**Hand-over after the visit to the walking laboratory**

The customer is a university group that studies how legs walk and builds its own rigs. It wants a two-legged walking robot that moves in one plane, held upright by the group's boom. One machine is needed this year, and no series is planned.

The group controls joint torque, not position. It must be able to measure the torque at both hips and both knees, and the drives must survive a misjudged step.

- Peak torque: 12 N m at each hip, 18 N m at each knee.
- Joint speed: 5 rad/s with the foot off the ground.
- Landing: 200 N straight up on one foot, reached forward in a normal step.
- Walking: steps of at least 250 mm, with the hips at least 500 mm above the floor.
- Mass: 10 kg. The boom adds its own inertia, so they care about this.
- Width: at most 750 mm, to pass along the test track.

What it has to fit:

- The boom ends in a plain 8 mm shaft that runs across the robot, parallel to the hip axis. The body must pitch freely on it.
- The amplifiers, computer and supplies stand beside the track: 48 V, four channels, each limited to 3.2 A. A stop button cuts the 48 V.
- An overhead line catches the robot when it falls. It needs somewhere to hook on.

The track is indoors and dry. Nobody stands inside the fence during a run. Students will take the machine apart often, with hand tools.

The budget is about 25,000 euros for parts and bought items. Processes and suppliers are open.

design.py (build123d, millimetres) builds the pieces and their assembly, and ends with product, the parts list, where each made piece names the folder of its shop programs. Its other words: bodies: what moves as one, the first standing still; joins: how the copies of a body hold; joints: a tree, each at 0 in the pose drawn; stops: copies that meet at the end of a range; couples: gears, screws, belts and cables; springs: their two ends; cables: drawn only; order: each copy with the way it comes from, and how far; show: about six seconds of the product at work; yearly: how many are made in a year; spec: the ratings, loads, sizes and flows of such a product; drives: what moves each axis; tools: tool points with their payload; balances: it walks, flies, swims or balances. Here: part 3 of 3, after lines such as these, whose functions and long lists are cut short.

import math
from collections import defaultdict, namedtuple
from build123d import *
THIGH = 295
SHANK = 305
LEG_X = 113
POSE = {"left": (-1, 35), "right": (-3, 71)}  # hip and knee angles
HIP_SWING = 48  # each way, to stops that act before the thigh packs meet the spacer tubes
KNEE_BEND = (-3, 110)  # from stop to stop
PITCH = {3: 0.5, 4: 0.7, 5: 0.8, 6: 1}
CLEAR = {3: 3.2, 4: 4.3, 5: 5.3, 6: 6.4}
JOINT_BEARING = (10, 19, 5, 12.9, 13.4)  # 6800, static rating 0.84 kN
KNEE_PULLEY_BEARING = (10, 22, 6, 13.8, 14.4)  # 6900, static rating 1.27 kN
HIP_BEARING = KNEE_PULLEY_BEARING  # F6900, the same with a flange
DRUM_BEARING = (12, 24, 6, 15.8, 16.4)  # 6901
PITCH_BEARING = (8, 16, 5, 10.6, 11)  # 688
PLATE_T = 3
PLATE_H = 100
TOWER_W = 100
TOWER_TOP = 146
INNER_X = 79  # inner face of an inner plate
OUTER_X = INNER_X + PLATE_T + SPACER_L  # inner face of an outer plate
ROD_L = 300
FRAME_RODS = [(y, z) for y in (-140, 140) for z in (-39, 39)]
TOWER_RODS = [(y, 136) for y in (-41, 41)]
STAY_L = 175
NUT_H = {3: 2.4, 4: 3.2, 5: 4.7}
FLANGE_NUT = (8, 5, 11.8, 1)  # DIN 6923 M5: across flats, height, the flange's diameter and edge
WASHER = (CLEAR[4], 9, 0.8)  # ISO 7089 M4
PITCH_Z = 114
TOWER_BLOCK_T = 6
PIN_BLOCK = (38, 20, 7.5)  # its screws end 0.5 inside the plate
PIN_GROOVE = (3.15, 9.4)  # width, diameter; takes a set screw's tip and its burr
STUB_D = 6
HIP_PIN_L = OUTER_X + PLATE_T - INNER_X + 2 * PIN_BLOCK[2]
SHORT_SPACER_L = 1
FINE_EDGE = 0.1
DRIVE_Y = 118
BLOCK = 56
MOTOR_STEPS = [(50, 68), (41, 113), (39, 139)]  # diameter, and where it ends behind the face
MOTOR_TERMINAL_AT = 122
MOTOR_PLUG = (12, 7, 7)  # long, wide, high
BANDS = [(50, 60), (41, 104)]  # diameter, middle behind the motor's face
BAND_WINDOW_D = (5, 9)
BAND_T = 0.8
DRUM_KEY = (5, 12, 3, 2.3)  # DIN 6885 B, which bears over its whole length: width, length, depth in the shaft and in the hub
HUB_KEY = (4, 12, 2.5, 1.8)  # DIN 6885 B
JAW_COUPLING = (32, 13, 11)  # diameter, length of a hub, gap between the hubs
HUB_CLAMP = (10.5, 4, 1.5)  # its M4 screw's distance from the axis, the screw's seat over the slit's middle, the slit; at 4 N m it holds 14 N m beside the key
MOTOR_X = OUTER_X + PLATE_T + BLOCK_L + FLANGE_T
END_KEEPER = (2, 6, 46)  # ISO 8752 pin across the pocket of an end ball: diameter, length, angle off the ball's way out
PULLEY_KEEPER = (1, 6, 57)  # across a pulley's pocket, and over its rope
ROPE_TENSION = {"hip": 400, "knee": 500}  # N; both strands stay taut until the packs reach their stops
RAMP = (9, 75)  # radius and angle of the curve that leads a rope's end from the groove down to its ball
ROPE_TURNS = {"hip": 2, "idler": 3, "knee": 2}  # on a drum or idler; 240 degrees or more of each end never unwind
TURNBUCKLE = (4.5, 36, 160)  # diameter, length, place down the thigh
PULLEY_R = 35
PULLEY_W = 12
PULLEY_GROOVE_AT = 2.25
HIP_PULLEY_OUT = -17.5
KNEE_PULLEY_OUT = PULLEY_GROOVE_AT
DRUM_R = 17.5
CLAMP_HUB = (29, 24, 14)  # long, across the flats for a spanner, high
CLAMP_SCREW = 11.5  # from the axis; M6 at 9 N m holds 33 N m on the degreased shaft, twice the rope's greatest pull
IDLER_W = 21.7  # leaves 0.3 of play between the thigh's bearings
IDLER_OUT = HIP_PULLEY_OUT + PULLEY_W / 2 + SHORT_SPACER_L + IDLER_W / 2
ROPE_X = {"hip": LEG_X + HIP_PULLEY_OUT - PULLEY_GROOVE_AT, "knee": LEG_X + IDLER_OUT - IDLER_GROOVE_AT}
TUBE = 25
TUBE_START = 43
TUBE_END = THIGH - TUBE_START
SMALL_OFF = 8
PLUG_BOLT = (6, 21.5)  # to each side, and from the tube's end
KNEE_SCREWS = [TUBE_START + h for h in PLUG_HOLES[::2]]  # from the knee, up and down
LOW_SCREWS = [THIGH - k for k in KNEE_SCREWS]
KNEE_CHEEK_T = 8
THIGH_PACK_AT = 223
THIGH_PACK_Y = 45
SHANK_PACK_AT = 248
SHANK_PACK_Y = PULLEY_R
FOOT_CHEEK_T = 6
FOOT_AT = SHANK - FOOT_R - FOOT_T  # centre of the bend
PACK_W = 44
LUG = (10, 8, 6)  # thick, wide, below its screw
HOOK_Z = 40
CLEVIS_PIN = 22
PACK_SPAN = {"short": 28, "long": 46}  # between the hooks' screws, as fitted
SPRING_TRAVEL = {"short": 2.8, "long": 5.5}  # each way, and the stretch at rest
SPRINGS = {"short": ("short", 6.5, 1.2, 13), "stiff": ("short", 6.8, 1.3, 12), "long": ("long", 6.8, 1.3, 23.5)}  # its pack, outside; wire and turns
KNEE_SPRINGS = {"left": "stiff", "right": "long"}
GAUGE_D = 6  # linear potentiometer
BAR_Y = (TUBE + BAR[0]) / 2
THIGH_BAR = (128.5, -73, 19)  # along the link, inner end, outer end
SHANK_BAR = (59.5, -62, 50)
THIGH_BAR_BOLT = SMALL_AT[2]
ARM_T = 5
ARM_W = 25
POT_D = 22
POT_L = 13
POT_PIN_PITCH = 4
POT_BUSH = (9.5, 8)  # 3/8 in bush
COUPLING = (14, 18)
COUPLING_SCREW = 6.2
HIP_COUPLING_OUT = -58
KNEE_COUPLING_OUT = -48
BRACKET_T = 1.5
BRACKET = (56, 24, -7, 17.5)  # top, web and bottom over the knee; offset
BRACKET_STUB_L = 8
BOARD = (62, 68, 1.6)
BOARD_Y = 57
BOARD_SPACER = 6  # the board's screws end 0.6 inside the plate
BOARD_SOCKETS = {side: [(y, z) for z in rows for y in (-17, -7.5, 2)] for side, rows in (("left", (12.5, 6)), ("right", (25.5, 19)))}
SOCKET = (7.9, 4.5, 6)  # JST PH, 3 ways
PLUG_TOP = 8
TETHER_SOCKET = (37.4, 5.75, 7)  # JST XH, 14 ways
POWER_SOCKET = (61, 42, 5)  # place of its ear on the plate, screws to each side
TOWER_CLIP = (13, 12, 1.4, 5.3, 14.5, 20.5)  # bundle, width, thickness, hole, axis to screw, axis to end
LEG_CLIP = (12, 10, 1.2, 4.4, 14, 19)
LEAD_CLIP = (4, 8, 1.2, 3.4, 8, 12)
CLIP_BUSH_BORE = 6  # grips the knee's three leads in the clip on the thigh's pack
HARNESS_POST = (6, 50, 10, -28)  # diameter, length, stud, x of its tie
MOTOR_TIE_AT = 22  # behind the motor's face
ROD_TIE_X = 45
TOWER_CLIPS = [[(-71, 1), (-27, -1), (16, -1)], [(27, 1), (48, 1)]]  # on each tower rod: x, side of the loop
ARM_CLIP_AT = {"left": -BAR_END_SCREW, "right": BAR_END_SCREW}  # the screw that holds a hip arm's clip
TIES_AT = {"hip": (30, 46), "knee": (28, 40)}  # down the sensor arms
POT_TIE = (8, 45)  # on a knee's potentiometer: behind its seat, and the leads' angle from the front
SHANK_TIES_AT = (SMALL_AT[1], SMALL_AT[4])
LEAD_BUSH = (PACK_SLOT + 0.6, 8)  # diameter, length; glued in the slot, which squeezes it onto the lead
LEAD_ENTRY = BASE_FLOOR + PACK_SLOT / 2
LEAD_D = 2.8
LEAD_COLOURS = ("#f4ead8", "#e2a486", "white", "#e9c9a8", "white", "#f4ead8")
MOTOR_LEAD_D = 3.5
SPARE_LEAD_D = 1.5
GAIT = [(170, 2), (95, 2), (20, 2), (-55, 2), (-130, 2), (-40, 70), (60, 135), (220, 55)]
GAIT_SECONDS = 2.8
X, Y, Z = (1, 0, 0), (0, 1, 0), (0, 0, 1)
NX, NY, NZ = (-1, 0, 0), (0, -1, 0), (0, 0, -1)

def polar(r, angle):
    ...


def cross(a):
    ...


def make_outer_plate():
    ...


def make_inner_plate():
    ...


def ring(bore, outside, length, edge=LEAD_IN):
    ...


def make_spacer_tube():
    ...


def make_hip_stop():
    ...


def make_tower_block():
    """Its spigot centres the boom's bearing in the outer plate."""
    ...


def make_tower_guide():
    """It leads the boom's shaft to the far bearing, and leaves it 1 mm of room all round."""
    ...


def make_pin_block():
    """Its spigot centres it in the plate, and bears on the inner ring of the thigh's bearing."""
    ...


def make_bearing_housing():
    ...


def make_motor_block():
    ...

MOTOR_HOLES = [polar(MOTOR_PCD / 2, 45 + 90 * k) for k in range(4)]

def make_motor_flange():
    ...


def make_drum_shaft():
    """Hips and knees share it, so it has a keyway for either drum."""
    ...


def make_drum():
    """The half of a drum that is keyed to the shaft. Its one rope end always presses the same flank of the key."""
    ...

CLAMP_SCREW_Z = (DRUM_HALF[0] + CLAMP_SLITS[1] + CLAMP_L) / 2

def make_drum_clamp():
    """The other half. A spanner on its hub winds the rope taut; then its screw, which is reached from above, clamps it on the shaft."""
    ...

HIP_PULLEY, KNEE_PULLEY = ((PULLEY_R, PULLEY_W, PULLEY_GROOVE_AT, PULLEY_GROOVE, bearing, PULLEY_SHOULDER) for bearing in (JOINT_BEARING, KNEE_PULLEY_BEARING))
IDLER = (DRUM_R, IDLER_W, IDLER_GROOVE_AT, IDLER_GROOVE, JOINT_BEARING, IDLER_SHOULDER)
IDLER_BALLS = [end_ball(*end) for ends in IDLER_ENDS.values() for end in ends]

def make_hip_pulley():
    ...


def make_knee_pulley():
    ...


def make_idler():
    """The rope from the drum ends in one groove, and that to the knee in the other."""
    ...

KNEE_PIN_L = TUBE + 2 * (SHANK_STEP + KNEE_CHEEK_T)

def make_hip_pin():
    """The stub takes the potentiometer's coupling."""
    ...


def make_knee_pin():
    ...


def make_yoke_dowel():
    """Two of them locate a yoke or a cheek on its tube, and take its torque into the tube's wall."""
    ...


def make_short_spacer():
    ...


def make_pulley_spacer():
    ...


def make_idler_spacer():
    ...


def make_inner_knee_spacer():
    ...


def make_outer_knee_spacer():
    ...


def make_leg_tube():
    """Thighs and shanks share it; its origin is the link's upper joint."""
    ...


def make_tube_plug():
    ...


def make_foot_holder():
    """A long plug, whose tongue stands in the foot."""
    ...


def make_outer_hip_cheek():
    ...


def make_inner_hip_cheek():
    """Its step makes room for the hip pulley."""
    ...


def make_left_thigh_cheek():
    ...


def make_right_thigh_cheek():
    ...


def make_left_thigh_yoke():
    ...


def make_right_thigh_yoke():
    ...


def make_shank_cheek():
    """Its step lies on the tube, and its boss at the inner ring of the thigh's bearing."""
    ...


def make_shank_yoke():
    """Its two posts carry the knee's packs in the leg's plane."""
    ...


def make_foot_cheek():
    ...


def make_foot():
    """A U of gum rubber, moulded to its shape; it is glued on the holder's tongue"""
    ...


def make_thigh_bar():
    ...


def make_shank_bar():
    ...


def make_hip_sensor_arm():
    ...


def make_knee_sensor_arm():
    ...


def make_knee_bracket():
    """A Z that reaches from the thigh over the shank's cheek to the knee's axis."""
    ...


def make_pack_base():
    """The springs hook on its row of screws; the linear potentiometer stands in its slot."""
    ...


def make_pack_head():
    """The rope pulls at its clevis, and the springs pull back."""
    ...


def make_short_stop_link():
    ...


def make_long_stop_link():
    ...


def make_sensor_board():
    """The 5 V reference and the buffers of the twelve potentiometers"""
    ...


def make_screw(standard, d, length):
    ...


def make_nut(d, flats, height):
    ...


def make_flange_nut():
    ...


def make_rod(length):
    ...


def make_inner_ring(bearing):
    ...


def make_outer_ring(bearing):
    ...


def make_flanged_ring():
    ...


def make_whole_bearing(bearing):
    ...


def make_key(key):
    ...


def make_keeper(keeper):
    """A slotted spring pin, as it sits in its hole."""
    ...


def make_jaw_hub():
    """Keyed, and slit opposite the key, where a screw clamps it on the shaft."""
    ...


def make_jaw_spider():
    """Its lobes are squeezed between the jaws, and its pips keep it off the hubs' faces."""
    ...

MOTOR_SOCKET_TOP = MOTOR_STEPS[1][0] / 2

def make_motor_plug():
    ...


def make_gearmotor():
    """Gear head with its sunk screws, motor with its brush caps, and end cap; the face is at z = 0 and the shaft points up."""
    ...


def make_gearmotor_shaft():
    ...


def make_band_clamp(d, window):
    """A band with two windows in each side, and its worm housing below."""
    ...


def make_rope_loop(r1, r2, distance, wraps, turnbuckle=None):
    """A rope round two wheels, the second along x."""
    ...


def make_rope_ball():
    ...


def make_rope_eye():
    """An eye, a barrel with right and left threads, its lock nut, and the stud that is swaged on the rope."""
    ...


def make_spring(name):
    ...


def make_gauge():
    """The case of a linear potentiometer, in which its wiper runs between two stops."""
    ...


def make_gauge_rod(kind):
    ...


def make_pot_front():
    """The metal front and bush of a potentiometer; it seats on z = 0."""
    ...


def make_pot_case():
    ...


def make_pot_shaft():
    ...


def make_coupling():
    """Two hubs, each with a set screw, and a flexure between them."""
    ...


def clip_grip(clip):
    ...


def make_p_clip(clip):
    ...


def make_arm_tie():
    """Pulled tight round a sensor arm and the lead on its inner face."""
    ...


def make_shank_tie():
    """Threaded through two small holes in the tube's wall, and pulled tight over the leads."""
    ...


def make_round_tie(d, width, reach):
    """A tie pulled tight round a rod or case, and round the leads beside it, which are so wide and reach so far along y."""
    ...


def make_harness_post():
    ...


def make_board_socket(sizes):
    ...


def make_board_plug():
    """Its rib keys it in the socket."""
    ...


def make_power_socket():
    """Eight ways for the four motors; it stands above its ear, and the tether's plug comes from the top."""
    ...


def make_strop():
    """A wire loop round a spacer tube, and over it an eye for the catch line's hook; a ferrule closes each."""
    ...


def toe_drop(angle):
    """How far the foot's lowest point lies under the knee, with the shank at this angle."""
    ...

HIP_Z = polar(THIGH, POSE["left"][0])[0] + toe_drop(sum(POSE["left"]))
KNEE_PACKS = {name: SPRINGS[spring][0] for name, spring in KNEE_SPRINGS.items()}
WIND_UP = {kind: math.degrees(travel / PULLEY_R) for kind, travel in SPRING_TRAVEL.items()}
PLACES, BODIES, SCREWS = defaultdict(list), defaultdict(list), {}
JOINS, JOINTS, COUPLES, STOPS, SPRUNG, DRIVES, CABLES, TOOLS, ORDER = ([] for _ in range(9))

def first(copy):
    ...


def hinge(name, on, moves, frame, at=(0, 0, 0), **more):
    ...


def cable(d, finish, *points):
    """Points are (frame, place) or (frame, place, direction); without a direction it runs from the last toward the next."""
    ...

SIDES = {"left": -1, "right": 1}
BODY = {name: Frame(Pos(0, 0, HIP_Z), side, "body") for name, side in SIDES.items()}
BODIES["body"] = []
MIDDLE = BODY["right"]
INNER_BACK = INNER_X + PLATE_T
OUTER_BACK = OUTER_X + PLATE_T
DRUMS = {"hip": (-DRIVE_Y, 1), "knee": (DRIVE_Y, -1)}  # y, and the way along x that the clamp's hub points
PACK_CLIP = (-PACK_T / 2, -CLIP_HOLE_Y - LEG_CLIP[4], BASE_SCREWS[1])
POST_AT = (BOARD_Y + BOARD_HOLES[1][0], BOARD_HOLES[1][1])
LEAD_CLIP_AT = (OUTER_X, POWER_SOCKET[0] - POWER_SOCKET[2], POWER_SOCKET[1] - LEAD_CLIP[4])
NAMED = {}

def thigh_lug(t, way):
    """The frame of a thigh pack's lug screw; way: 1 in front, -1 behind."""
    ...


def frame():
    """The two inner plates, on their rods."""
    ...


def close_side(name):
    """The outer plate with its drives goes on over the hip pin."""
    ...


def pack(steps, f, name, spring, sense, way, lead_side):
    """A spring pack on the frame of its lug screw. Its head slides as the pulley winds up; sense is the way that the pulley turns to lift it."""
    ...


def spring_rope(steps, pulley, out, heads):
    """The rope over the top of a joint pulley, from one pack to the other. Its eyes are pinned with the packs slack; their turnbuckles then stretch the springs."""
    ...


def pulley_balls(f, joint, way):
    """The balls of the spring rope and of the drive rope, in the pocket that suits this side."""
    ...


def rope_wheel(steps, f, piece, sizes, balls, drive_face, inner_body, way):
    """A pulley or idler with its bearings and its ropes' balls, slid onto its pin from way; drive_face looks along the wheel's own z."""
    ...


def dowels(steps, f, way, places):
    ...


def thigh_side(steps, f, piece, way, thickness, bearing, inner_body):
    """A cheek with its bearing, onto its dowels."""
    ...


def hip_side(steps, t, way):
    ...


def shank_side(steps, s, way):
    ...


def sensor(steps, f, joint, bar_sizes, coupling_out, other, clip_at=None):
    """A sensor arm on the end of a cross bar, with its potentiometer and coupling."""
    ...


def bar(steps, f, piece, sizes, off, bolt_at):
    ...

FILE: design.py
def shank(name, s):
    """All but its inner cheek, so that the knee pin stands out from the outer one."""
    half = TUBE / 2
    tube = s.put("Leg tube", (0, 0, 0), y=Y, z=Z)
    steps = first(tube)
    s.fit(steps, s.put("Tube plug", (0, 0, -TUBE_START), y=Z, z=X), Z, 40)
    holder = s.fit(steps, s.put("Foot holder", (0, 0, 0), y=Z, z=X), NZ, 40)
    cheek = shank_side(steps, s, 1)
    bar(steps, s, "Shank bar", SHANK_BAR, PLUG_BOLT[0], TUBE_START + PLUG_BOLT[1])
    dowels(steps, s, 1, LOW_SCREWS)
    s.fit(steps, s.put("Shank yoke", (half, 0, 0), y=Z, z=NX), X, 15)
    s.screws(steps, "ISO7380", 4, 20, [(half + KNEE_CHEEK_T, 0, -a) for a in LOW_SCREWS], X)
    s.fit(steps, s.put("Foot cheek", (-half, 0, 0), y=Z, z=X), NX, 10)
    s.screws(steps, "ISO7380", 4, 16, [(-half - FOOT_CHEEK_T, 0, -a) for a in LOW_SCREWS], NX)
    heads = []
    for k, end in ((1, "front"), (-1, "rear")):
        f = s.moved((0, k * SHANK_PACK_Y, -SHANK_PACK_AT), yaw=-90)
        heads.append(pack(steps, f, f"{name} knee {end} pack", KNEE_SPRINGS[name], k, (-k, 0, 0), -1))
        s.screws(steps, "ISO7380", 5, 30, [(half + KNEE_CHEEK_T, k * SHANK_PACK_Y, -SHANK_PACK_AT)], X)
        s.nuts(steps, 5, [(-LUG[1] / 2, k * SHANK_PACK_Y, -SHANK_PACK_AT)], NX, 25)
    for at in SHANK_TIES_AT:
        s.tie(steps, "Shank tie", (0, 0, -at), tube, y=NX, z=Z)
    foot = s.fit(steps, s.put("Foot", (0, 0, -FOOT_AT), y=Y, z=Z), NZ, 30)
    JOINS.append([foot, holder, "glue"])
    TOOLS.append({"on": foot, "at": s.point((0, 0, -SHANK)), "payload_kg": 0})
    return steps, heads, cheek

def leg(name):
    """Each joint is built up along its pin, so that every spacer and wheel is threaded on in the open."""
    b, (hip, knee), face = BODY[name], POSE[name], TUBE / 2 + KNEE_CHEEK_T
    t = b.moved((LEG_X, 0, 0), hip, body=f"{name} thigh")
    k = t.moved((0, 0, -THIGH))
    s = k.moved(pitch=knee, body=f"{name} shank")
    hip_pulley = t.moved((HIP_PULLEY_OUT, 0, 0), body=f"{name} hip pulley")
    idler = t.moved((IDLER_OUT, 0, 0), (knee - sum(KNEE_BEND) / 2) * PULLEY_R / DRUM_R, body=f"{name} idler")
    knee_pulley = s.moved((KNEE_PULLEY_OUT, 0, 0), body=f"{name} knee pulley")
    hinge(f"{name} hip", "body", t.body, t, range=[-HIP_SWING - hip, HIP_SWING - hip])
    hinge(f"{name} knee", t.body, s.body, s, range=[end - knee for end in KNEE_BEND])
    for joint, link, wheel, kind in (("hip", t, hip_pulley, "short"), ("knee", s, knee_pulley, KNEE_PACKS[name])):
        hinge(f"{name} {joint} wind-up", link.body, wheel.body, wheel, range=[-WIND_UP[kind], WIND_UP[kind]])
    hinge(idler.body, t.body, idler.body, idler)

    # Thigh
    steps = first(t.put("Leg tube", (0, 0, 0), y=Y, z=Z))
    t.fit(steps, t.put("Tube plug", (0, 0, -TUBE_START), y=Z, z=X), Z, 40)
    t.fit(steps, t.put("Tube plug", (0, 0, -TUBE_END), y=NZ, z=X), NZ, 40)
    inner_cheek = hip_side(steps, t, -1)
    dowels(steps, t, 1, LOW_SCREWS)
    thigh_stop = thigh_side(steps, k, f"{name.capitalize()} thigh cheek", 1, KNEE_CHEEK_T, "Joint", s.body)
    k.screws(steps, "ISO7380", 4, 20, [(face, 0, a) for a in KNEE_SCREWS], X)
    bar(steps, t, "Thigh bar", THIGH_BAR, SMALL_OFF, THIGH_BAR_BOLT)

    # Knee, from the outside inward
    own, shank_heads, shank_stop = shank(name, s)
    s.group(steps, s.body, own, X, KNEE_PIN_L)
    STOPS.extend({"joint": f"{name} knee", "at": end - knee, "between": [shank_stop, thigh_stop]} for end in KNEE_BEND)
    ring_face = face - JOINT_BEARING[2]
    s.fit(steps, s.put("Outer knee spacer", (ring_face, 0, 0), z=NX), NX, KNEE_PIN_L)
    knee_wheel = rope_wheel(steps, knee_pulley, "Knee pulley", KNEE_PULLEY, pulley_balls(b, "knee", 1), 1, s.body, NX)
    s.fit(steps, s.put("Inner knee spacer", (-ring_face, 0, 0), z=X), NX, KNEE_PIN_L)
    dowels(steps, t, -1, LOW_SCREWS)
    thigh_side(steps, k, f"{name.capitalize()} thigh yoke", -1, KNEE_CHEEK_T, "Joint", s.body)
    k.screws(steps, "ISO7380", 4, 20, [(-face, 0, KNEE_SCREWS[1])], NX)
    shank_side(steps, s, -1)
    own = first(k.put("Knee bracket", (-face, 0, 0), y=Z, z=NX))
    k.fit(own, k.put("Bracket stub", (-face - BRACKET[3], 0, 0), z=NX), NX, 10)
    k.screws(own, "ISO7380", 3, 6, [(BRACKET_T - face - BRACKET[3], 0, 0)], X)
    k.group(steps, f"{name} knee bracket", own, NX, 20)
    k.screws(steps, "ISO7380", 4, 20, [(-face - BRACKET_T, 0, KNEE_SCREWS[0])], NX)
    sensor(steps, s, "knee", SHANK_BAR, KNEE_COUPLING_OUT, k.moved(pitch=-90))
    spring_rope(steps, knee_pulley, -PULLEY_GROOVE_AT, shank_heads)

    # The thigh's packs
    heads = []
    for way, end in ((1, "front"), (-1, "rear")):
        lug = thigh_lug(t, way)
        heads.append(pack(steps, lug.moved(yaw=90 + 90 * way), f"{name} hip {end} pack", "short", way, NY, 1))
        lug.screws(steps, "ISO4762", 5, 20, [(0, way * LUG[1] / 2, 0)], (0, way, 0))
    lug, (x, y, z) = thigh_lug(t, 1), PACK_CLIP
    clip = lug.put("Leg clip", PACK_CLIP, x=Y, z=NX)
    own = first(clip)
    JOINS.append([clip, lug.fit(own, lug.put("Clip bush", (x - LEG_CLIP[0] / 2 - LEG_CLIP[2], y, z - LEG_CLIP[1] / 2), z=Z), Z, 15), "clamp"])
    lug.group(steps, f"{clip} with bush", own, NX, 10)
    lug.screws(steps, "ISO7380", 3, 6, [(x - clip_grip(LEG_CLIP), y + LEG_CLIP[4], z)], NX)

    # Hip, from the inside outward
    set_screw = lambda x: b.screws(ORDER, "ISO4026", 3, 5, [(x, 0, -PIN_GROOVE[1] / 2 - 5)], NZ, travel=60)
    spacer = lambda out: t.fit(ORDER, t.put("Short spacer", (out, 0, 0), z=X, body="body"), X, HIP_PIN_L)
    b.fit(ORDER, b.put("Hip pin", (INNER_X - PIN_BLOCK[2], 0, 0), z=X), X, HIP_PIN_L)
    set_screw(INNER_X - PIN_BLOCK[2] / 2)
    b.group(ORDER, f"{name} leg", steps, X, HIP_PIN_L)
    spacer(HIP_PULLEY_OUT - PULLEY_W / 2 - SHORT_SPACER_L)
    hip_wheel = rope_wheel(ORDER, hip_pulley, "Hip pulley", HIP_PULLEY, pulley_balls(b, "hip", -1), -1, "body", X)
    spacer(HIP_PULLEY_OUT + PULLEY_W / 2)
    idler_wheel = rope_wheel(ORDER, idler, "Idler", IDLER, IDLER_BALLS, 1, "body", X)
    spacer(IDLER_OUT + IDLER_W / 2)
    outer_cheek = hip_side(ORDER, t, 1)
    spring_rope(ORDER, hip_pulley, PULLEY_GROOVE_AT, heads)
    close_side(name)
    set_screw(OUTER_BACK + PIN_BLOCK[2] / 2)
    for cheek, outer in ((inner_cheek, False), (outer_cheek, True)):
        STOPS.extend({"joint": f"{name} hip", "at": way * HIP_SWING - hip, "between": [cheek, NAMED[name, "hip stop", outer, way]]} for way in (-1, 1))
    sensor(ORDER, t, "hip", THIGH_BAR, HIP_COUPLING_OUT, b.moved((LEG_X, 0, 0)), ARM_CLIP_AT[name])

    # Drive ropes: wound on, drawn taut by the drums' clamps and the knee rope's turnbuckle, and set again after running in
    ropes = [b.put("Hip rope", (ROPE_X["hip"], 0, 0), x=NY, y=Z), b.put("Idler rope", (ROPE_X["knee"], 0, 0), x=Y, y=Z),
             k.put("Knee rope", (KNEE_PULLEY_OUT + PULLEY_GROOVE_AT, 0, 0), x=Z, y=Y)]
    ORDER.extend({"put": [rope], "in_place": "wound"} for rope in ropes)
    for joint, (_, way) in DRUMS.items():
        _, clamp, d = NAMED[name, joint, "drum"]
        d.screws(ORDER, "ISO4762", 6, 25, [(way * CLAMP_SCREW_Z, way * d.side * CLAMP_SCREW, CLAMP_HUB[1] / 2)], Z, travel=60)
        JOINS.append([clamp, NAMED[name, joint, "shaft"], "clamp"])
    hip_drum, knee_drum = (NAMED[name, joint, "drum"][0] for joint in DRUMS)
    COUPLES.append({"follows": f"{name} hip drum", "drive": f"{name} hip", "between": [hip_drum, hip_wheel], "belt": ropes[0]})
    COUPLES.append({"follows": idler.body, "drive": f"{name} knee", "between": [idler_wheel, knee_wheel], "belt": ropes[2]})
    COUPLES.append({"follows": f"{name} knee drum", "drive": idler.body, "between": [knee_drum, idler_wheel], "belt": ropes[1]})
    # The hip's motor gives 21 N m at its pulley, of which up to 9 hold the knee rope's pull on the thigh.
    # The knee lifts with 18 N m. A landing loads it backward, where the gear's friction helps it to hold about 33; every piece of its drive bears 34.
    DRIVES.append({"joint": f"{name} hip", "by": NAMED[name, "hip", "motor"], "rated": 11, "peak": 12, "speed": 286, "brake": False})
    DRIVES.append({"joint": f"{name} knee", "by": NAMED[name, "knee", "motor"], "rated": 16, "peak": 18, "speed": 286, "brake": False, "with": f"{name} hip"})
    return t, s


def twisted(way, lead, leads):
    """One lead's places in a bundle that turns as it runs along a way of (frame, place, direction)."""
    r, places = LEAD_D / 2 / math.sin(math.pi / leads) + 0.1, []
    for k, (f, at, heading) in enumerate(way):
        across = Vector(Y).cross(Vector(heading)).normalized()
        u, v = polar(r, 360 * lead / leads + 60 * k)
        places.append((f, tuple(Vector(at) + across * u + Vector(heading).normalized().cross(across) * v), heading))
    return places


def on_potentiometer(s, place):
    """The knee's three leads pass side by side over the sensor arm's head, and are tied to the potentiometer's case: from there on they turn with the shank.
    The tie is so near the knee's axis that their free span is short, and cannot sway to the other leg."""
    (behind, angle), back = POT_TIE, SHANK_BAR[1] - ARM_T
    at = lambda r: tuple(Vector(polar(r + LEAD_D / 2, angle)) + Vector(polar(place * LEAD_D, angle + 90)))[:2]
    return [(s, (back + ARM_T / 2, *at(ARM_W / 2 + 1)), (-1, *polar(-0.2, angle))), (s, (back - behind, *at(POT_D / 2)), NX)]


def half_turn(f, x, start, end):
    """A lead that runs inward at start (y, z) turns back, and runs outward at end."""
    start, end = Vector(0, *start), Vector(0, *end)
    middle, radius = (start + end) / 2 + Vector(x, 0, 0), (start - end) / 2
    inward = Vector(-radius.length, 0, 0)
    return [(f, tuple(middle + radius * c + inward * s), tuple(inward * c - radius * s)) for a in range(0, 181, 45) for c, s in [polar(1, a)]]


def sensor_leads(name, t, s):
    """Six three-core leads, each from a plug of its own: to the hip, down the sensor arm to the thigh's packs, and past the knee to the shank's."""
    b, board_x, ring_up = BODY[name], BOARD_SPACER + BOARD[2] - INNER_X, LEG_CLIP[0] / 2 + LEG_CLIP[2]
    hip_arm, knee_arm = THIGH_BAR[1] - ARM_T, SHANK_BAR[1] - ARM_T
    hip_pins, knee_pins = hip_arm - POT_L - 2, knee_arm - POT_L - 2
    lean, knee_lean, case, lying = BAR_Y / THIGH_BAR[0], BAR_Y / SHANK_BAR[0], GAUGE_D / 2, LEAD_D / 2 + 0.3

    # The bundle's way. The bight between the plates pays out the hip's swing
    bight = [(b, (10, 54, 16), (0, 1, -0.2)), (b, (10, 74, -8), NZ), (b, (11, 52, -38), (0, -1, -0.5))]
    thigh = [(b, (14, 16, -64), (0, -0.7, -1)), (t, (hip_arm - 14, 5, -92), (0.3, -0.2, -1)),
             (t, (hip_arm - ring_up, BAR_Y - LEG_CLIP[4], ARM_CLIP_AT[name] - THIGH_BAR[0]), NZ), (t, (hip_arm + 5, 1, -157), (0.9, 0.1, -1))]
    knee = [(t, (-48, 9, -178), (0.9, 0.1, -1)), (thigh_lug(t, 1), (PACK_CLIP[0] - ring_up, *PACK_CLIP[1:]), NZ),
            (t, (-37, 25, -238), (-0.2, 0.5, -1)), (t, (-44, 29, -268), (-0.5, -0.4, -1))]
    shin = [(s, (knee_arm - 3, 6, -74), (0.7, -0.2, -1)), (s, (-40, 4, -85), (1, -0.1, -0.3)), *((s, (-TUBE / 2 - 3, 0, -at), NZ) for at in SHANK_TIES_AT)]

    tied = [(t, (hip_arm - lying, lean * a, -a), (0, -lean, 1)) for a in reversed(TIES_AT["hip"])]
    turn = [(t, (hip_pins - u, 0, v - 9), (v, 0, u)) for a in range(-90, 91, 45) for u, v in [polar(9, a)]]
    ways = [[(t, (hip_arm - 14, 14, -63), (1, -0.6, -0.1)), *tied, *turn]]
    for k, way in enumerate((1, -1)):
        slot = [(thigh_lug(t, way), (0, -way * off, LEAD_ENTRY), (0, way, 0)) for off in (PACK_W / 2, case)]
        ways.append([*twisted(thigh, k, 5), (t, (-44, 3 * way - 3, -172), (1, 0, -0.4)), (t, (-21, 5 * way, -189), (0.6, 0.5 * way, -1)), *slot])
    over = on_potentiometer(s, 1)
    ways.append([*twisted(thigh, 2, 5), *twisted(knee, 0, 3), *over, *half_turn(s, knee_pins, over[-1][1][1:], (-POT_PIN_PITCH - 1, -LEAD_D / 2))])
    for k, way in enumerate((1, -1)):
        slot = [(s, (-off, way * SHANK_PACK_Y, LEAD_ENTRY - SHANK_PACK_AT), X) for off in (PACK_W / 2, case)]
        tied = [(s, (knee_arm - lying, knee_lean * a + way * lying - 1, -a), (0, knee_lean, -1)) for a in TIES_AT["knee"]]
        over = on_potentiometer(s, k - 1)
        turn = half_turn(s, knee_pins + 3, over[-1][1][1:], (tied[0][1][1] + 1, -13))
        ways.append([*twisted(thigh, 3 + k, 5), *twisted(knee, 1 + k, 3), *over, *turn, *tied, *twisted(shin, k, 2)])
        if name == "right" and way < 0:
            coil = [(s, (-TUBE / 2 - 9 - a / 120, u, -178 - v), (0, -v, -u)) for a in range(0, 721, 90) for u, v in [polar(14, a)]]
            cable(LEAD_D, "black plastic", ways[-1][-1], *coil, (s, (-36, -4, -212), (0, -1, -0.8)), *slot)
        else:
            ways[-1] += [(s, (-40, way * 28, -192), (-0.3, way * 0.5, -1)), *slot]
    for k, (way, colour, (y, z)) in enumerate(zip(ways, LEAD_COLOURS, BOARD_SOCKETS[name])):
        plug = MIDDLE.fit(ORDER, MIDDLE.put("Leg plug", (board_x, BOARD_Y + y, z), x=Y, y=Z), X, 60)
        JOINS.append([plug, NAMED["socket", y, z], "press"])  # the plug has a friction latch
        row = k // 3 + 2 * (name == "left") + 0.5
        held = (HARNESS_POST[3], POST_AT[0] + (k % 3 - 1) * LEAD_D, POST_AT[1] - HARNESS_POST[0] / 2 - row * LEAD_D)
        cable(LEAD_D, f"{colour} plastic", (MIDDLE, (board_x + PLUG_TOP, BOARD_Y + y, z), X), (MIDDLE, held, X), *twisted(bight, k, 6), *way)


def motor_leads(name):
    """A two-core lead from a plug on each motor, along its case to the socket on the left plate; the right ones cross on the front tie rod."""
    b, (y, z, _), top, r = BODY[name], POWER_SOCKET, PLATE_H / 2, MOTOR_LEAD_D / 2
    for joint, way in zip(DRUMS, (-1, 1)):
        at, x, lying, motor = way * DRIVE_Y, MOTOR_X + MOTOR_TERMINAL_AT, MOTOR_STEPS[0][0] / 2 + r, NAMED[name, joint, "motor"][0]
        JOINS.append([b.fit(ORDER, b.put("Motor plug", (x, at, MOTOR_SOCKET_TOP), x=NX, z=Z), Z, 10), motor, "press"])  # the plug has a friction latch
        b.tie(ORDER, "Motor tie", (MOTOR_X + MOTOR_TIE_AT, at, 0), motor, y=Z, z=X)
        case = [(b, (x - MOTOR_PLUG[0] / 2, at, MOTOR_SOCKET_TOP + MOTOR_PLUG[2] / 2), NX), (b, (x - 32, at + 6, lying + 7), NX), (b, (MOTOR_X + BANDS[0][1], at + 8, lying + BAND_T), NX), (b, (MOTOR_X + MOTOR_TIE_AT, at, lying), NX)]
        if name == "left":
            under = (OUTER_BACK + 8, y + 4 * way, z + 8.5)
            rest = [(b, (MOTOR_X - 15, at - 14 * way, BLOCK / 2 + 12), (-1, -0.7 * way, 0)), (b, (under[0] + 2, y + 20 * way, z - 8), (0, -way, 0)), (b, under, Z)]
        else:
            rod_y, rod_z = FRAME_RODS[-1]
            rest = [(b, (MOTOR_X - 12, at, BLOCK / 2 + 11), (-1, 0, 0.6)), (b, (OUTER_BACK + 4, at - 6 * way, top + 7), (-1, 0, 0.1))]
            if way < 0:
                ring = (OUTER_X - LEAD_CLIP[0] / 2 - LEAD_CLIP[2], *LEAD_CLIP_AT[1:])
                rest += [(b, (LEG_X, at + 24, top + 1), (-0.2, 1, -0.6)), (b, (ring[0] - 3, -TOWER_W / 2, ring[2]), Y), (b, ring, Y)]
            over = lambda x: (b, (x, rod_y - 12 + 3 * way, top + 7), NX)
            rest += [over(INNER_BACK), *((b, (x, rod_y + way * r, rod_z + 2.5 + r), NX) for x in (ROD_TIE_X, -ROD_TIE_X)), over(-INNER_X), (b, (-OUTER_BACK, y + 4 * way, top + 7), NX)]
        cable(MOTOR_LEAD_D, "black rubber", *case, *rest)


def harness_ties():
    for x in (-ROD_TIE_X, ROD_TIE_X):
        MIDDLE.tie(ORDER, "Rod tie", (x, *FRAME_RODS[-1]), NAMED[FRAME_RODS[-1]], y=Z, z=X)
    MIDDLE.tie(ORDER, "Harness tie", (HARNESS_POST[3], *POST_AT), NAMED["post"], y=NZ, z=X)


def tower_wires():
    left, right, top = *BODY.values(), PLATE_H / 2
    cable(SPARE_LEAD_D, "#cfc6b0 plastic", (left, (OUTER_BACK + TOWER_BLOCK_T, -10, PITCH_Z), (1, -1, -1)), (left, (OUTER_BACK + 9, -45, 82)), (left, (OUTER_X + PLATE_T / 2, -100, top), (-0.2, -1, -1)))
    cable(SPARE_LEAD_D, "#cfc6b0 plastic", (right, (INNER_X - TOWER_BLOCK_T, -10, PITCH_Z), NX), (right, (20, -25, 88)), (right, (-25, -60, 66)), (left, (INNER_X, -100, top - 4), X))
    (y, z), (x, _) = TOWER_RODS[0], TOWER_CLIPS[0][-1]
    cable(SPARE_LEAD_D, "#cfc6b0 plastic", (right, (x + 8, y, z + 2.5), (1, 0, 1.2)), (right, (55, y, TOWER_TOP + 7), X), (right, (INNER_X + PLATE_T / 2, y, TOWER_TOP), (1, 0, -0.5)))


def toe_at(ahead, height):
    """Hip and knee angles that put the toe there; the knee points backward."""
    depth = HIP_Z - height
    for _ in range(5):
        reach = math.hypot(ahead, depth)
        knee = math.degrees(math.acos((reach**2 - THIGH**2 - SHANK**2) / (2 * THIGH * SHANK)))
        hip = math.degrees(math.atan2(ahead, depth) - math.asin(polar(SHANK, knee)[1] / reach))
        depth += HIP_Z - height - polar(THIGH, hip)[0] - toe_drop(hip + knee)
    return hip, knee


def walk(strides):
    """The legs go half a stride apart, and the knee's springs give while its foot is down."""
    show = []
    for k in range(strides * len(GAIT)):
        move = {}
        for name, lag in (("left", 0), ("right", len(GAIT) // 2)):
            ahead, height = GAIT[(k + lag) % len(GAIT)]
            for joint, angle, drawn in zip(("hip", "knee"), toe_at(ahead, height), POSE[name]):
                move[f"{name} {joint}"] = round(angle - drawn, 1)
            move[f"{name} knee wind-up"] = round(-WIND_UP[KNEE_PACKS[name]] / 2 * (height == GAIT[0][1]), 1)
        show.append({"move": move, "seconds": GAIT_SECONDS / len(GAIT) * (1 if k else 2), "steady": k > 0})
    return show


frame()
for leg_name, links in [(side, leg(side)) for side in SIDES]:
    sensor_leads(leg_name, *links)
    motor_leads(leg_name)
harness_ties()
tower_wires()

if __name__ == "__main__":
    def copies(piece, shape):
        return [place * shape for place in PLACES[piece]]

    def screws(piece):
        return copies(piece, make_screw(*SCREWS[piece]))

    gearmotor, gearmotor_shaft, gauge = make_gearmotor(), make_gearmotor_shaft(), make_gauge()
    assembly = Compound(children=[
        *copies("Outer plate", make_outer_plate()),  # Outer plate
        *copies("Inner plate", make_inner_plate()),  # Inner plate
        *copies("Spacer tube", make_spacer_tube()),  # Spacer tube
        *copies("Tower block", make_tower_block()),  # Tower block
        *copies("Tower guide", make_tower_guide()),  # Tower guide
        *copies("Pin block", make_pin_block()),  # Pin block
        *copies("Hip stop", make_hip_stop()),  # Hip stop
        *copies("Bearing housing", make_bearing_housing()),  # Bearing housing
        *copies("Motor block", make_motor_block()),  # Motor block
        *copies("Motor flange", make_motor_flange()),  # Motor flange
        *copies("Drum shaft", make_drum_shaft()),  # Drum shaft
        *copies("Drum", make_drum()),  # Drum
        *copies("Drum clamp", make_drum_clamp()),  # Drum clamp
        *copies("Hip pulley", make_hip_pulley()),  # Hip pulley
        *copies("Knee pulley", make_knee_pulley()),  # Knee pulley
        *copies("Idler", make_idler()),  # Idler
        *copies("Hip pin", make_hip_pin()),  # Hip pin
        *copies("Knee pin", make_knee_pin()),  # Knee pin
        *copies("Short spacer", make_short_spacer()),  # Short spacer
        *copies("Pulley spacer", make_pulley_spacer()),  # Pulley spacer
        *copies("Idler spacer", make_idler_spacer()),  # Idler spacer
        *copies("Inner knee spacer", make_inner_knee_spacer()),  # Inner knee spacer
        *copies("Outer knee spacer", make_outer_knee_spacer()),  # Outer knee spacer
        *copies("Leg tube", make_leg_tube()),  # Leg tube
        *copies("Tube plug", make_tube_plug()),  # Tube plug
        *copies("Foot holder", make_foot_holder()),  # Foot holder
        *copies("Outer hip cheek", make_outer_hip_cheek()),  # Outer hip cheek
        *copies("Inner hip cheek", make_inner_hip_cheek()),  # Inner hip cheek
        *copies("Left thigh cheek", make_left_thigh_cheek()),  # Left thigh cheek
        *copies("Right thigh cheek", make_right_thigh_cheek()),  # Right thigh cheek
        *copies("Left thigh yoke", make_left_thigh_yoke()),  # Left thigh yoke
        *copies("Right thigh yoke", make_right_thigh_yoke()),  # Right thigh yoke
        *copies("Shank cheek", make_shank_cheek()),  # Shank cheek
        *copies("Shank yoke", make_shank_yoke()),  # Shank yoke
        *copies("Foot cheek", make_foot_cheek()),  # Foot cheek
        *copies("Foot", make_foot()),  # Foot
        *copies("Thigh bar", make_thigh_bar()),  # Thigh bar
        *copies("Shank bar", make_shank_bar()),  # Shank bar
        *copies("Hip sensor arm", make_hip_sensor_arm()),  # Hip sensor arm
        *copies("Knee sensor arm", make_knee_sensor_arm()),  # Knee sensor arm
        *copies("Knee bracket", make_knee_bracket()),  # Knee bracket
        *copies("Pack base", make_pack_base()),  # Pack base
        *copies("Pack head", make_pack_head()),  # Pack head
        *copies("Short stop link", make_short_stop_link()),  # Short stop link
        *copies("Long stop link", make_long_stop_link()),  # Long stop link
        *copies("Yoke dowel", make_yoke_dowel()),  # Yoke dowel
        *copies("Sensor board", make_sensor_board()),  # Sensor board
        *copies("Hip gearmotor", gearmotor),  # Hip gearmotor
        *copies("Hip gearmotor shaft", gearmotor_shaft),  # Hip gearmotor shaft
        *copies("Knee gearmotor", gearmotor),  # Knee gearmotor
        *copies("Knee gearmotor shaft", gearmotor_shaft),  # Knee gearmotor shaft
        *copies("Large band clamp", make_band_clamp(BANDS[0][0], BAND_WINDOW_D[0])),  # Large band clamp
        *copies("Small band clamp", make_band_clamp(BANDS[1][0], BAND_WINDOW_D[1])),  # Small band clamp
        *copies("Drum bearing inner ring", make_inner_ring(DRUM_BEARING)),  # Drum bearing inner ring
        *copies("Drum bearing outer ring", make_outer_ring(DRUM_BEARING)),  # Drum bearing outer ring
        *copies("Joint bearing inner ring", make_inner_ring(JOINT_BEARING)),  # Joint bearing inner ring
        *copies("Joint bearing outer ring", make_outer_ring(JOINT_BEARING)),  # Joint bearing outer ring
        *copies("Knee pulley bearing inner ring", make_inner_ring(KNEE_PULLEY_BEARING)),  # Knee pulley bearing inner ring
        *copies("Knee pulley bearing outer ring", make_outer_ring(KNEE_PULLEY_BEARING)),  # Knee pulley bearing outer ring
        *copies("Hip bearing inner ring", make_inner_ring(HIP_BEARING)),  # Hip bearing inner ring
        *copies("Hip bearing outer ring", make_flanged_ring()),  # Hip bearing outer ring
        *copies("Pitch bearing", make_whole_bearing(PITCH_BEARING)),  # Pitch bearing
        *copies("Drum key", make_key(DRUM_KEY)),  # Drum key
        *copies("Hub key", make_key(HUB_KEY)),  # Hub key
        *copies("Jaw hub", make_jaw_hub()),  # Jaw hub
        *copies("Jaw spider", make_jaw_spider()),  # Jaw spider
        *copies("Hip rope", make_rope_loop(PULLEY_R, DRUM_R, DRIVE_Y, [DRIVE_Y])),  # Hip rope
        *copies("Idler rope", make_rope_loop(DRUM_R, DRUM_R, DRIVE_Y, [0, DRIVE_Y])),  # Idler rope
        *copies("Knee rope", make_rope_loop(PULLEY_R, DRUM_R, THIGH, [THIGH], TURNBUCKLE)),  # Knee rope
        *copies("Rope ball", make_rope_ball()),  # Rope ball
        *copies("End keeper", make_keeper(END_KEEPER)),  # End keeper
        *copies("Pulley keeper", make_keeper(PULLEY_KEEPER)),  # Pulley keeper
        *copies("Rope eye", make_rope_eye()),  # Rope eye
        *copies("Short spring", make_spring("short")),  # Short spring
        *copies("Stiff spring", make_spring("stiff")),  # Stiff spring
        *copies("Long spring", make_spring("long")),  # Long spring
        *copies("Linear potentiometer", gauge),  # Linear potentiometer
        *copies("Linear potentiometer rod", make_gauge_rod("short")),  # Linear potentiometer rod
        *copies("Long linear potentiometer", gauge),  # Long linear potentiometer
        *copies("Long linear potentiometer rod", make_gauge_rod("long")),  # Long linear potentiometer rod
        *copies("Potentiometer front", make_pot_front()),  # Potentiometer front
        *copies("Potentiometer case", make_pot_case()),  # Potentiometer case
        *copies("Potentiometer shaft", make_pot_shaft()),  # Potentiometer shaft
        *copies("Potentiometer nut", make_nut(POT_BUSH[0], 13, 2.4)),  # Potentiometer nut
        *copies("Coupling", make_coupling()),  # Coupling
        *copies("Bracket stub", ring(3, STUB_D, BRACKET_STUB_L, 0.2)),  # Bracket stub
        *copies("Board spacer", ring(CLEAR[3], 6, BOARD_SPACER, 0.2)),  # Board spacer
        *copies("Sensor socket", make_board_socket(SOCKET)),  # Sensor socket
        *copies("Tether socket", make_board_socket(TETHER_SOCKET)),  # Tether socket
        *copies("Leg plug", make_board_plug()),  # Leg plug
        *copies("Motor socket", make_power_socket()),  # Motor socket
        *copies("Motor plug", make_motor_plug()),  # Motor plug
        *copies("Tower clip", make_p_clip(TOWER_CLIP)),  # Tower clip
        *copies("Leg clip", make_p_clip(LEG_CLIP)),  # Leg clip
        *copies("Clip bush", ring(CLIP_BUSH_BORE, *LEG_CLIP[:2])),  # Clip bush
        *copies("Lead clip", make_p_clip(LEAD_CLIP)),  # Lead clip
        *copies("Arm tie", make_arm_tie()),  # Arm tie
        *copies("Potentiometer tie", make_round_tie(POT_D, 3 * LEAD_D, POT_D / 2 + LEAD_D)),  # Potentiometer tie
        *copies("Shank tie", make_shank_tie()),  # Shank tie
        *copies("Lead bush", ring(LEAD_D, *LEAD_BUSH)),  # Lead bush
        *copies("Motor tie", make_round_tie(MOTOR_STEPS[0][0], MOTOR_LEAD_D, MOTOR_STEPS[0][0] / 2 + MOTOR_LEAD_D)),  # Motor tie
        *copies("Rod tie", make_round_tie(5, 2 * MOTOR_LEAD_D, 2.5 + MOTOR_LEAD_D)),  # Rod tie
        *copies("Harness tie", make_round_tie(HARNESS_POST[0], 3 * LEAD_D, HARNESS_POST[0] / 2 + 4 * LEAD_D)),  # Harness tie
        *copies("Harness post", make_harness_post()),  # Harness post
        *copies("Strop", make_strop()),  # Strop
        *copies("Tie rod", make_rod(ROD_L)),  # Tie rod
        *copies("Stay rod", make_rod(STAY_L)),  # Stay rod
        *copies("Washer M4", ring(*WASHER, FINE_EDGE)),  # Washer M4
        *copies("Nut M3", make_nut(3, 5.5, NUT_H[3])),  # Nut M3
        *copies("Nut M4", make_nut(4, 7, NUT_H[4])),  # Nut M4
        *copies("Nut M5", make_nut(5, 8, NUT_H[5])),  # Nut M5
        *copies("Flange nut M5", make_flange_nut()),  # Flange nut M5
        *screws("Button screw M3x10"),  # Button screw M3x10
        *screws("Button screw M3x12"),  # Button screw M3x12
        *screws("Button screw M3x14"),  # Button screw M3x14
        *screws("Button screw M3x35"),  # Button screw M3x35
        *screws("Button screw M3x6"),  # Button screw M3x6
        *screws("Button screw M4x10"),  # Button screw M4x10
        *screws("Button screw M4x14"),  # Button screw M4x14
        *screws("Button screw M4x16"),  # Button screw M4x16
        *screws("Button screw M4x20"),  # Button screw M4x20
        *screws("Button screw M4x25"),  # Button screw M4x25
        *screws("Button screw M5x30"),  # Button screw M5x30
        *screws("Cap screw M3x10"),  # Cap screw M3x10
        *screws("Cap screw M4x12"),  # Cap screw M4x12
        *screws("Cap screw M5x10"),  # Cap screw M5x10

        *screws("Cap screw M5x20"),  # Cap screw M5x20
        *screws("Cap screw M6x25"),  # Cap screw M6x25
        *screws("Countersunk screw M4x10"),  # Countersunk screw M4x10
        *screws("Countersunk screw M4x16"),  # Countersunk screw M4x16
        *screws("Countersunk screw M4x30"),  # Countersunk screw M4x30
        *screws("Hook screw M4x12"),  # Hook screw M4x12
        *screws("Hook screw M4x6"),  # Hook screw M4x6
        *screws("Set screw M3x4"),  # Set screw M3x4
        *screws("Set screw M3x5"),  # Set screw M3x5
        *screws("Set screw M3x6"),  # Set screw M3x6
    ])

ALUMINIUM = ["Outer plate", "Inner plate", "Spacer tube", "Tower block", "Tower guide", "Pin block", "Bearing housing", "Motor block", "Motor flange", "Drum", "Drum clamp", "Hip pulley", "Knee pulley", "Idler",
             "Short spacer", "Pulley spacer", "Idler spacer", "Inner knee spacer", "Outer knee spacer", "Tube plug", "Foot holder", "Outer hip cheek", "Inner hip cheek",
             "Left thigh cheek", "Right thigh cheek", "Left thigh yoke", "Right thigh yoke", "Shank cheek",
             "Shank yoke", "Foot cheek", "Thigh bar", "Shank bar", "Hip sensor arm", "Knee sensor arm", "Pack base", "Pack head"]


def made(piece, material, finish):
    return {piece: {"folder": piece.lower().replace(" ", "_"), "material": material, "finish": finish}}


def bought(what, material, finish, grams, **more):
    return {"bought": what, "material": material, "finish": finish, "grams": grams, **more}


def thread(male, d, pitch, start, end):
    return {"male": male, "d": d, "pitch": pitch, "from": start, "to": end}


def gearmotor_pieces(joint, ratio):
    what = f"brushed DC gear motor 48 V 150 W, {ratio}:1, {0.19 * ratio * 0.75:.1f} N m at 3.2 A, planetary head rated 30 N m"
    threads = [thread(False, 4, PITCH[4], (*p, 0), (*p, -8)) for p in MOTOR_HOLES]
    return {f"{joint} gearmotor": bought(what, "steel", "black paint", 860, threads=threads), f"{joint} gearmotor shaft": bought(what, "steel C45", "steel", 40)}


def spring_piece(name):
    kind, d, wire, turns = SPRINGS[name]
    fitted = PACK_SPAN[kind] + 4 + 2 * wire
    what = f"extension spring {wire} x {d}, {turns} turns, loops, EN 10270-1 DH, no initial tension, free length {fitted - SPRING_TRAVEL[kind]:g} mm over the loops, fitted {fitted:g} mm"
    return bought(what, "spring steel", "#b9a58c steel", round(0.0194 * (d - wire) * wire**2 * (turns + 2), 1), flexible=True)


def drive_rope_length(rope, r1, distance, wound=1):
    """The closed loop, and on each drum or idler the turns and the two ramps down to the balls."""
    lean = math.asin((r1 - DRUM_R) / distance)
    loop = 2 * distance * math.cos(lean) + math.pi * (r1 + DRUM_R) + 2 * lean * (r1 - DRUM_R)
    return loop + wound * math.radians(DRUM_R * (360 * ROPE_TURNS[rope] - 2 * RAMP[1]) + 2 * RAMP[0] * RAMP[1])


def spring_rope_length(at, y, kind):
    """Between the eyes' centres, with the springs stretched."""
    strand = math.sqrt(at**2 + y**2 - PULLEY_R**2) - HOOK_Z - PACK_SPAN[kind] - CLEVIS_PIN
    return 2 * strand + PULLEY_R * (math.pi - 2 * math.asin((y - PULLEY_R) / at))


SPRING_ROPES = [spring_rope_length(THIGH_PACK_AT, THIGH_PACK_Y, "short"), *(spring_rope_length(SHANK_PACK_AT, SHANK_PACK_Y, kind) for kind in KNEE_PACKS.values())]
EYE = "swaged eye turnbuckle M3 with lock nut, 12 mm take-up, on 1.6 mm wire rope of {:.0f} mm (hips), {:.0f} mm (left knee) or {:.0f} mm (right knee) between the eyes"
FLANGED_BEARING = "flanged ball bearing F6900-ZZ, 10 x 22 x 6"
POTENTIOMETER = "precision potentiometer 22 mm, 10k linear, conductive plastic, 340 degrees, 3/8 in bush"
GAUGE = "linear potentiometer 6 mm, 5k, 13 mm stroke, rod {} mm"
ROPE = "wire rope 1.6 mm 7x19 stainless, 2.1 kN, pre-stretched at 1.25 kN, fitted at {} N, {}"
PIECES = {
    **{k: v for p in ALUMINIUM for k, v in made(p, "aluminium 6061-T6", "aluminium").items()},
    **made("Drum shaft", "aluminium 7075-T6", "aluminium"),
    **made("Hip pin", "stainless steel 303", "stainless steel"),
    **made("Knee pin", "stainless steel 303", "stainless steel"),
    **made("Yoke dowel", "stainless steel 303", "stainless steel"),
    **made("Short stop link", "acetal (POM)", "black plastic"),
    **made("Long stop link", "acetal (POM)", "black plastic"),
    **made("Hip stop", "rubber", "black rubber"),  # polyurethane rubber sheet, 95 Shore A
    **made("Leg tube", "aluminium 6063-T6", "aluminium"),
    **made("Knee bracket", "aluminium 5052-H32", "aluminium"),
    **made("Foot", "rubber NR", "#c89a4e rubber"),
    **made("Sensor board", "FR4", "green"),
    **gearmotor_pieces("Hip", 74),
    **gearmotor_pieces("Knee", 66),
    "Large band clamp": bought("worm-drive band clamp 40-60 mm, stainless", "stainless steel 304", "stainless steel", 18),
    "Small band clamp": bought("worm-drive band clamp 32-50 mm, stainless", "stainless steel 304", "stainless steel", 15),
    **{f"Drum bearing {part} ring": {"bought": "BEARING 6901"} for part in ("inner", "outer")},
    **{f"Joint bearing {part} ring": {"bought": "BEARING 6800"} for part in ("inner", "outer")},
    **{f"Knee pulley bearing {part} ring": {"bought": "BEARING 6900"} for part in ("inner", "outer")},
    **{f"Hip bearing {part} ring": bought(FLANGED_BEARING, "bearing steel 100Cr6", "steel", grams) for part, grams in (("inner", 3), ("outer", 8))},
    "Pitch bearing": {"bought": "BEARING 688"},
    "Drum key": bought("square-ended parallel key DIN6885 B 5 x 5 x 12, steel C45", "steel C45", "bright steel", 2.35),
    "Hub key": bought("square-ended parallel key DIN6885 B 4 x 4 x 12, steel C45", "steel C45", "bright steel", 1.5),
    "Jaw hub": bought("jaw coupling clamping hub, outside 32, bore 12 with keyway, clamp screw M4", "aluminium", "aluminium", 26,
                      threads=[thread(False, 4, PITCH[4], *((-HUB_CLAMP[0], -y, JAW_COUPLING[1] / 2) for y in (HUB_CLAMP[2] / 2, HUB_CLAMP[0])))]),
    "Jaw spider": bought("backlash-free spider for a jaw coupling, outside 32, 64 Shore D, 16 N m rated, 32 N m peak", "TPU", "#2f8f4e plastic", 4),
    "Hip rope": bought(ROPE.format(ROPE_TENSION["hip"], f"{drive_rope_length('hip', PULLEY_R, DRIVE_Y):.0f} mm, three swaged balls"), "stainless steel 304", "stainless steel", 6.5, flexible=True),
    "Idler rope": bought(ROPE.format(ROPE_TENSION["knee"], f"two of {drive_rope_length('idler', DRUM_R, DRIVE_Y, 2) / 2:.0f} mm, a swaged ball at each end"), "stainless steel 304", "stainless steel", 10.5, flexible=True),
    "Knee rope": bought(ROPE.format(ROPE_TENSION["knee"], f"{drive_rope_length('knee', PULLEY_R, THIGH):.0f} mm, three swaged balls, swaged M3 turnbuckle with lock nuts, 12 mm take-up"), "stainless steel 304", "stainless steel", 13.5, flexible=True),
    "Rope ball": bought("swaged ball 4.8 for 1.6 mm wire rope, 1.7 kN", "stainless steel 304", "stainless steel", 0.4),
    "End keeper": bought("slotted spring pin ISO 8752 2 x 6, heavy duty", "spring steel", "oiled spring steel", 0.09, flexible=True),
    "Pulley keeper": bought("slotted spring pin ISO 8752 1 x 6, heavy duty", "spring steel", "oiled spring steel", 0.02, flexible=True),
    "Rope eye": bought(EYE.format(*SPRING_ROPES), "stainless steel 304", "stainless steel", 3.5),
    **{f"{name.capitalize()} spring": spring_piece(name) for name in SPRINGS},
    "Linear potentiometer": bought(GAUGE.format(38), "aluminium", "black plastic", 3),
    "Linear potentiometer rod": bought(GAUGE.format(38), "stainless steel 303", "stainless steel", 3),
    "Long linear potentiometer": bought(GAUGE.format(56), "aluminium", "black plastic", 3),
    "Long linear potentiometer rod": bought(GAUGE.format(56), "stainless steel 303", "stainless steel", 4),
    "Potentiometer front": bought(POTENTIOMETER, "aluminium", "aluminium", 7, threads=[thread(True, POT_BUSH[0], 0.8, (0, 0, 1), (0, 0, POT_BUSH[1]))]),
    "Potentiometer case": bought(POTENTIOMETER, "PBT-GF30", "#2f74c8 plastic", 5),
    "Potentiometer shaft": bought(POTENTIOMETER, "stainless steel 303", "stainless steel", 6),
    "Potentiometer nut": bought("panel nut 3/8-32", "brass", "nickel", 1.5, threads=[thread(False, POT_BUSH[0], 0.8, (0, 0, 0), (0, 0, 2.4))]),
    "Coupling": bought("miniature flexure coupling 6 x 6 mm, set-screw hubs", "aluminium", "aluminium", 7,
                       threads=[thread(False, 3, PITCH[3], (0, -COUPLING[0] / 2, z), (0, -STUB_D / 2, z)) for z, _ in cross(COUPLING_SCREW)]),
    "Bracket stub": bought("aluminium round spacer M3 x 8, threaded, outside 6", "aluminium", "plain aluminium", 0.48, threads=[thread(False, 3, PITCH[3], (0, 0, 0), (0, 0, BRACKET_STUB_L))]),
    "Board spacer": bought("aluminium round spacer M3 x 6, plain, outside 6", "aluminium", "plain aluminium", 0.33),
    "Sensor socket": bought("JST PH header B3B-PH-K, 3 ways, 2 A", "PA6", "white plastic", 0.2),
    "Leg plug": bought("JST PH plug PHR-3, 3 ways, 2 A", "PA6", "white plastic", 0.1),
    "Tether socket": bought("JST XH header B14B-XH-A, 14 ways, 3 A", "PA6", "white plastic", 1.5),
    "Motor plug": bought("keyed right-angle motor plug, 2 ways, 7 A", "PA6", "black plastic", 1),
    "Motor socket": bought("keyed nylon power connector, 8 ways, 250 V 9 A, with mounting ear", "PA6", "#d9bd8c plastic", 9),
    "Tower clip": bought("nylon P-clip 13 mm, 12 wide, M5, natural", "PA6", "#f1e6cf plastic", 1.43),
    "Leg clip": bought("nylon P-clip 12 mm, 10 wide, M4, natural", "PA6", "#f1e6cf plastic", 1),
    "Lead clip": bought("nylon P-clip 4 mm, 8 wide, M3, natural", "PA6", "#f1e6cf plastic", 0.4),
    **{f"{kind} tie": bought("nylon harness tie, 3.6 wide, drawn tight and trimmed", "PA6", "#f1e6cf plastic", 0.4, flexible=True) for kind in ("Arm", "Potentiometer", "Rod", "Harness")},
    "Shank tie": bought("nylon harness tie, 2.5 wide, drawn tight and trimmed", "PA6", "#f1e6cf plastic", 0.2, flexible=True),
    "Lead bush": bought("rubber cable bush for a 2.8 mm lead, 7.6 x 8", "rubber CR", "black rubber", 0.4),
    "Clip bush": bought("rubber cable bush, bore 6, 12 x 10", "rubber CR", "#f1e6cf rubber", 1.1),
    "Motor tie": bought("nylon harness tie, 3.6 wide, black, drawn tight and trimmed", "PA6", "black plastic", 0.8, flexible=True),
    "Harness post": bought("aluminium round stand-off 6 x 50, stud M3 x 10", "aluminium", "plain aluminium", 4, threads=[thread(True, 3, PITCH[3], (0, 0, 0), (0, 0, -HARNESS_POST[2]))]),
    "Strop": bought("wire rope strop 1.6 mm with a swaged eye at each end, for the catch line", "stainless steel 304", "stainless steel", 9),
    "Tie rod": {"bought": f"ROD M5x{ROD_L} 8.8"},
    "Stay rod": {"bought": f"ROD M5x{STAY_L}", "finish": "brass"},
    "Washer M4": {"bought": "ISO7089 M4"},
    **{f"Nut M{d}": {"bought": f"ISO4032 M{d}"} for d in NUT_H},
    "Flange nut M5": bought("flange nut M5, smooth, class 8, zinc plated, DIN 6923", "steel, class 8", "zinc steel", 2.1, threads=[thread(False, 5, PITCH[5], (0, 0, 0), (0, 0, FLANGE_NUT[1]))]),
    **{piece: {"bought": f"{standard} M{d}x{length}", "finish": "zinc steel" if standard == "ISO7045" else "blackened steel"} for piece, (standard, d, length) in SCREWS.items()},
}

product = {
    "name": "Planar walking robot with series-elastic rope drives",
    "yearly": 1,
    "pieces": PIECES,
    "bodies": BODIES,
    "joins": JOINS,
    "joints": JOINTS,
    "stops": STOPS,
    "couples": COUPLES,
    "springs": SPRUNG,
    "drives": DRIVES,
    "tools": TOOLS,  # the toes; it carries no payload
    "balances": True,
    # The controller, the amplifiers and the supplies stand beside the boom; their tether hangs in the tower clips, and plugs into the motor socket and the tether socket.
    # 48 V, 12.8 A, through the contactor that the stop button and the gate's switch open: four amplifiers, each limited to 3.2 A -> motor socket (9 A a way) -> a two-core 0.75 mm2 lead and a plug (7 A) to each gearmotor.
    # 12 V, 0.1 A -> tether socket -> the board's 5 V regulator -> twelve sensor sockets (2 A a way) -> a three-core 0.05 mm2 lead to each of the 4 joint and 8 spring potentiometers.
    # Each wiper returns by its lead and a buffer on the board to the controller's converter. There are no brakes, fans or foot switches.
    # The body's pitch is read on the boom's shaft, by a potentiometer that belongs to the boom.
    "cables": CABLES,
    "order": ORDER,
    "show": walk(2),
    "spec": {"grams": 10000, "volts": 48, "loads": [*({"joint": drive["joint"], "newton_metres": drive["peak"]} for drive in DRIVES),
                                                    {"on": "Foot-1", "newtons": 200, "way": Z}]},
}
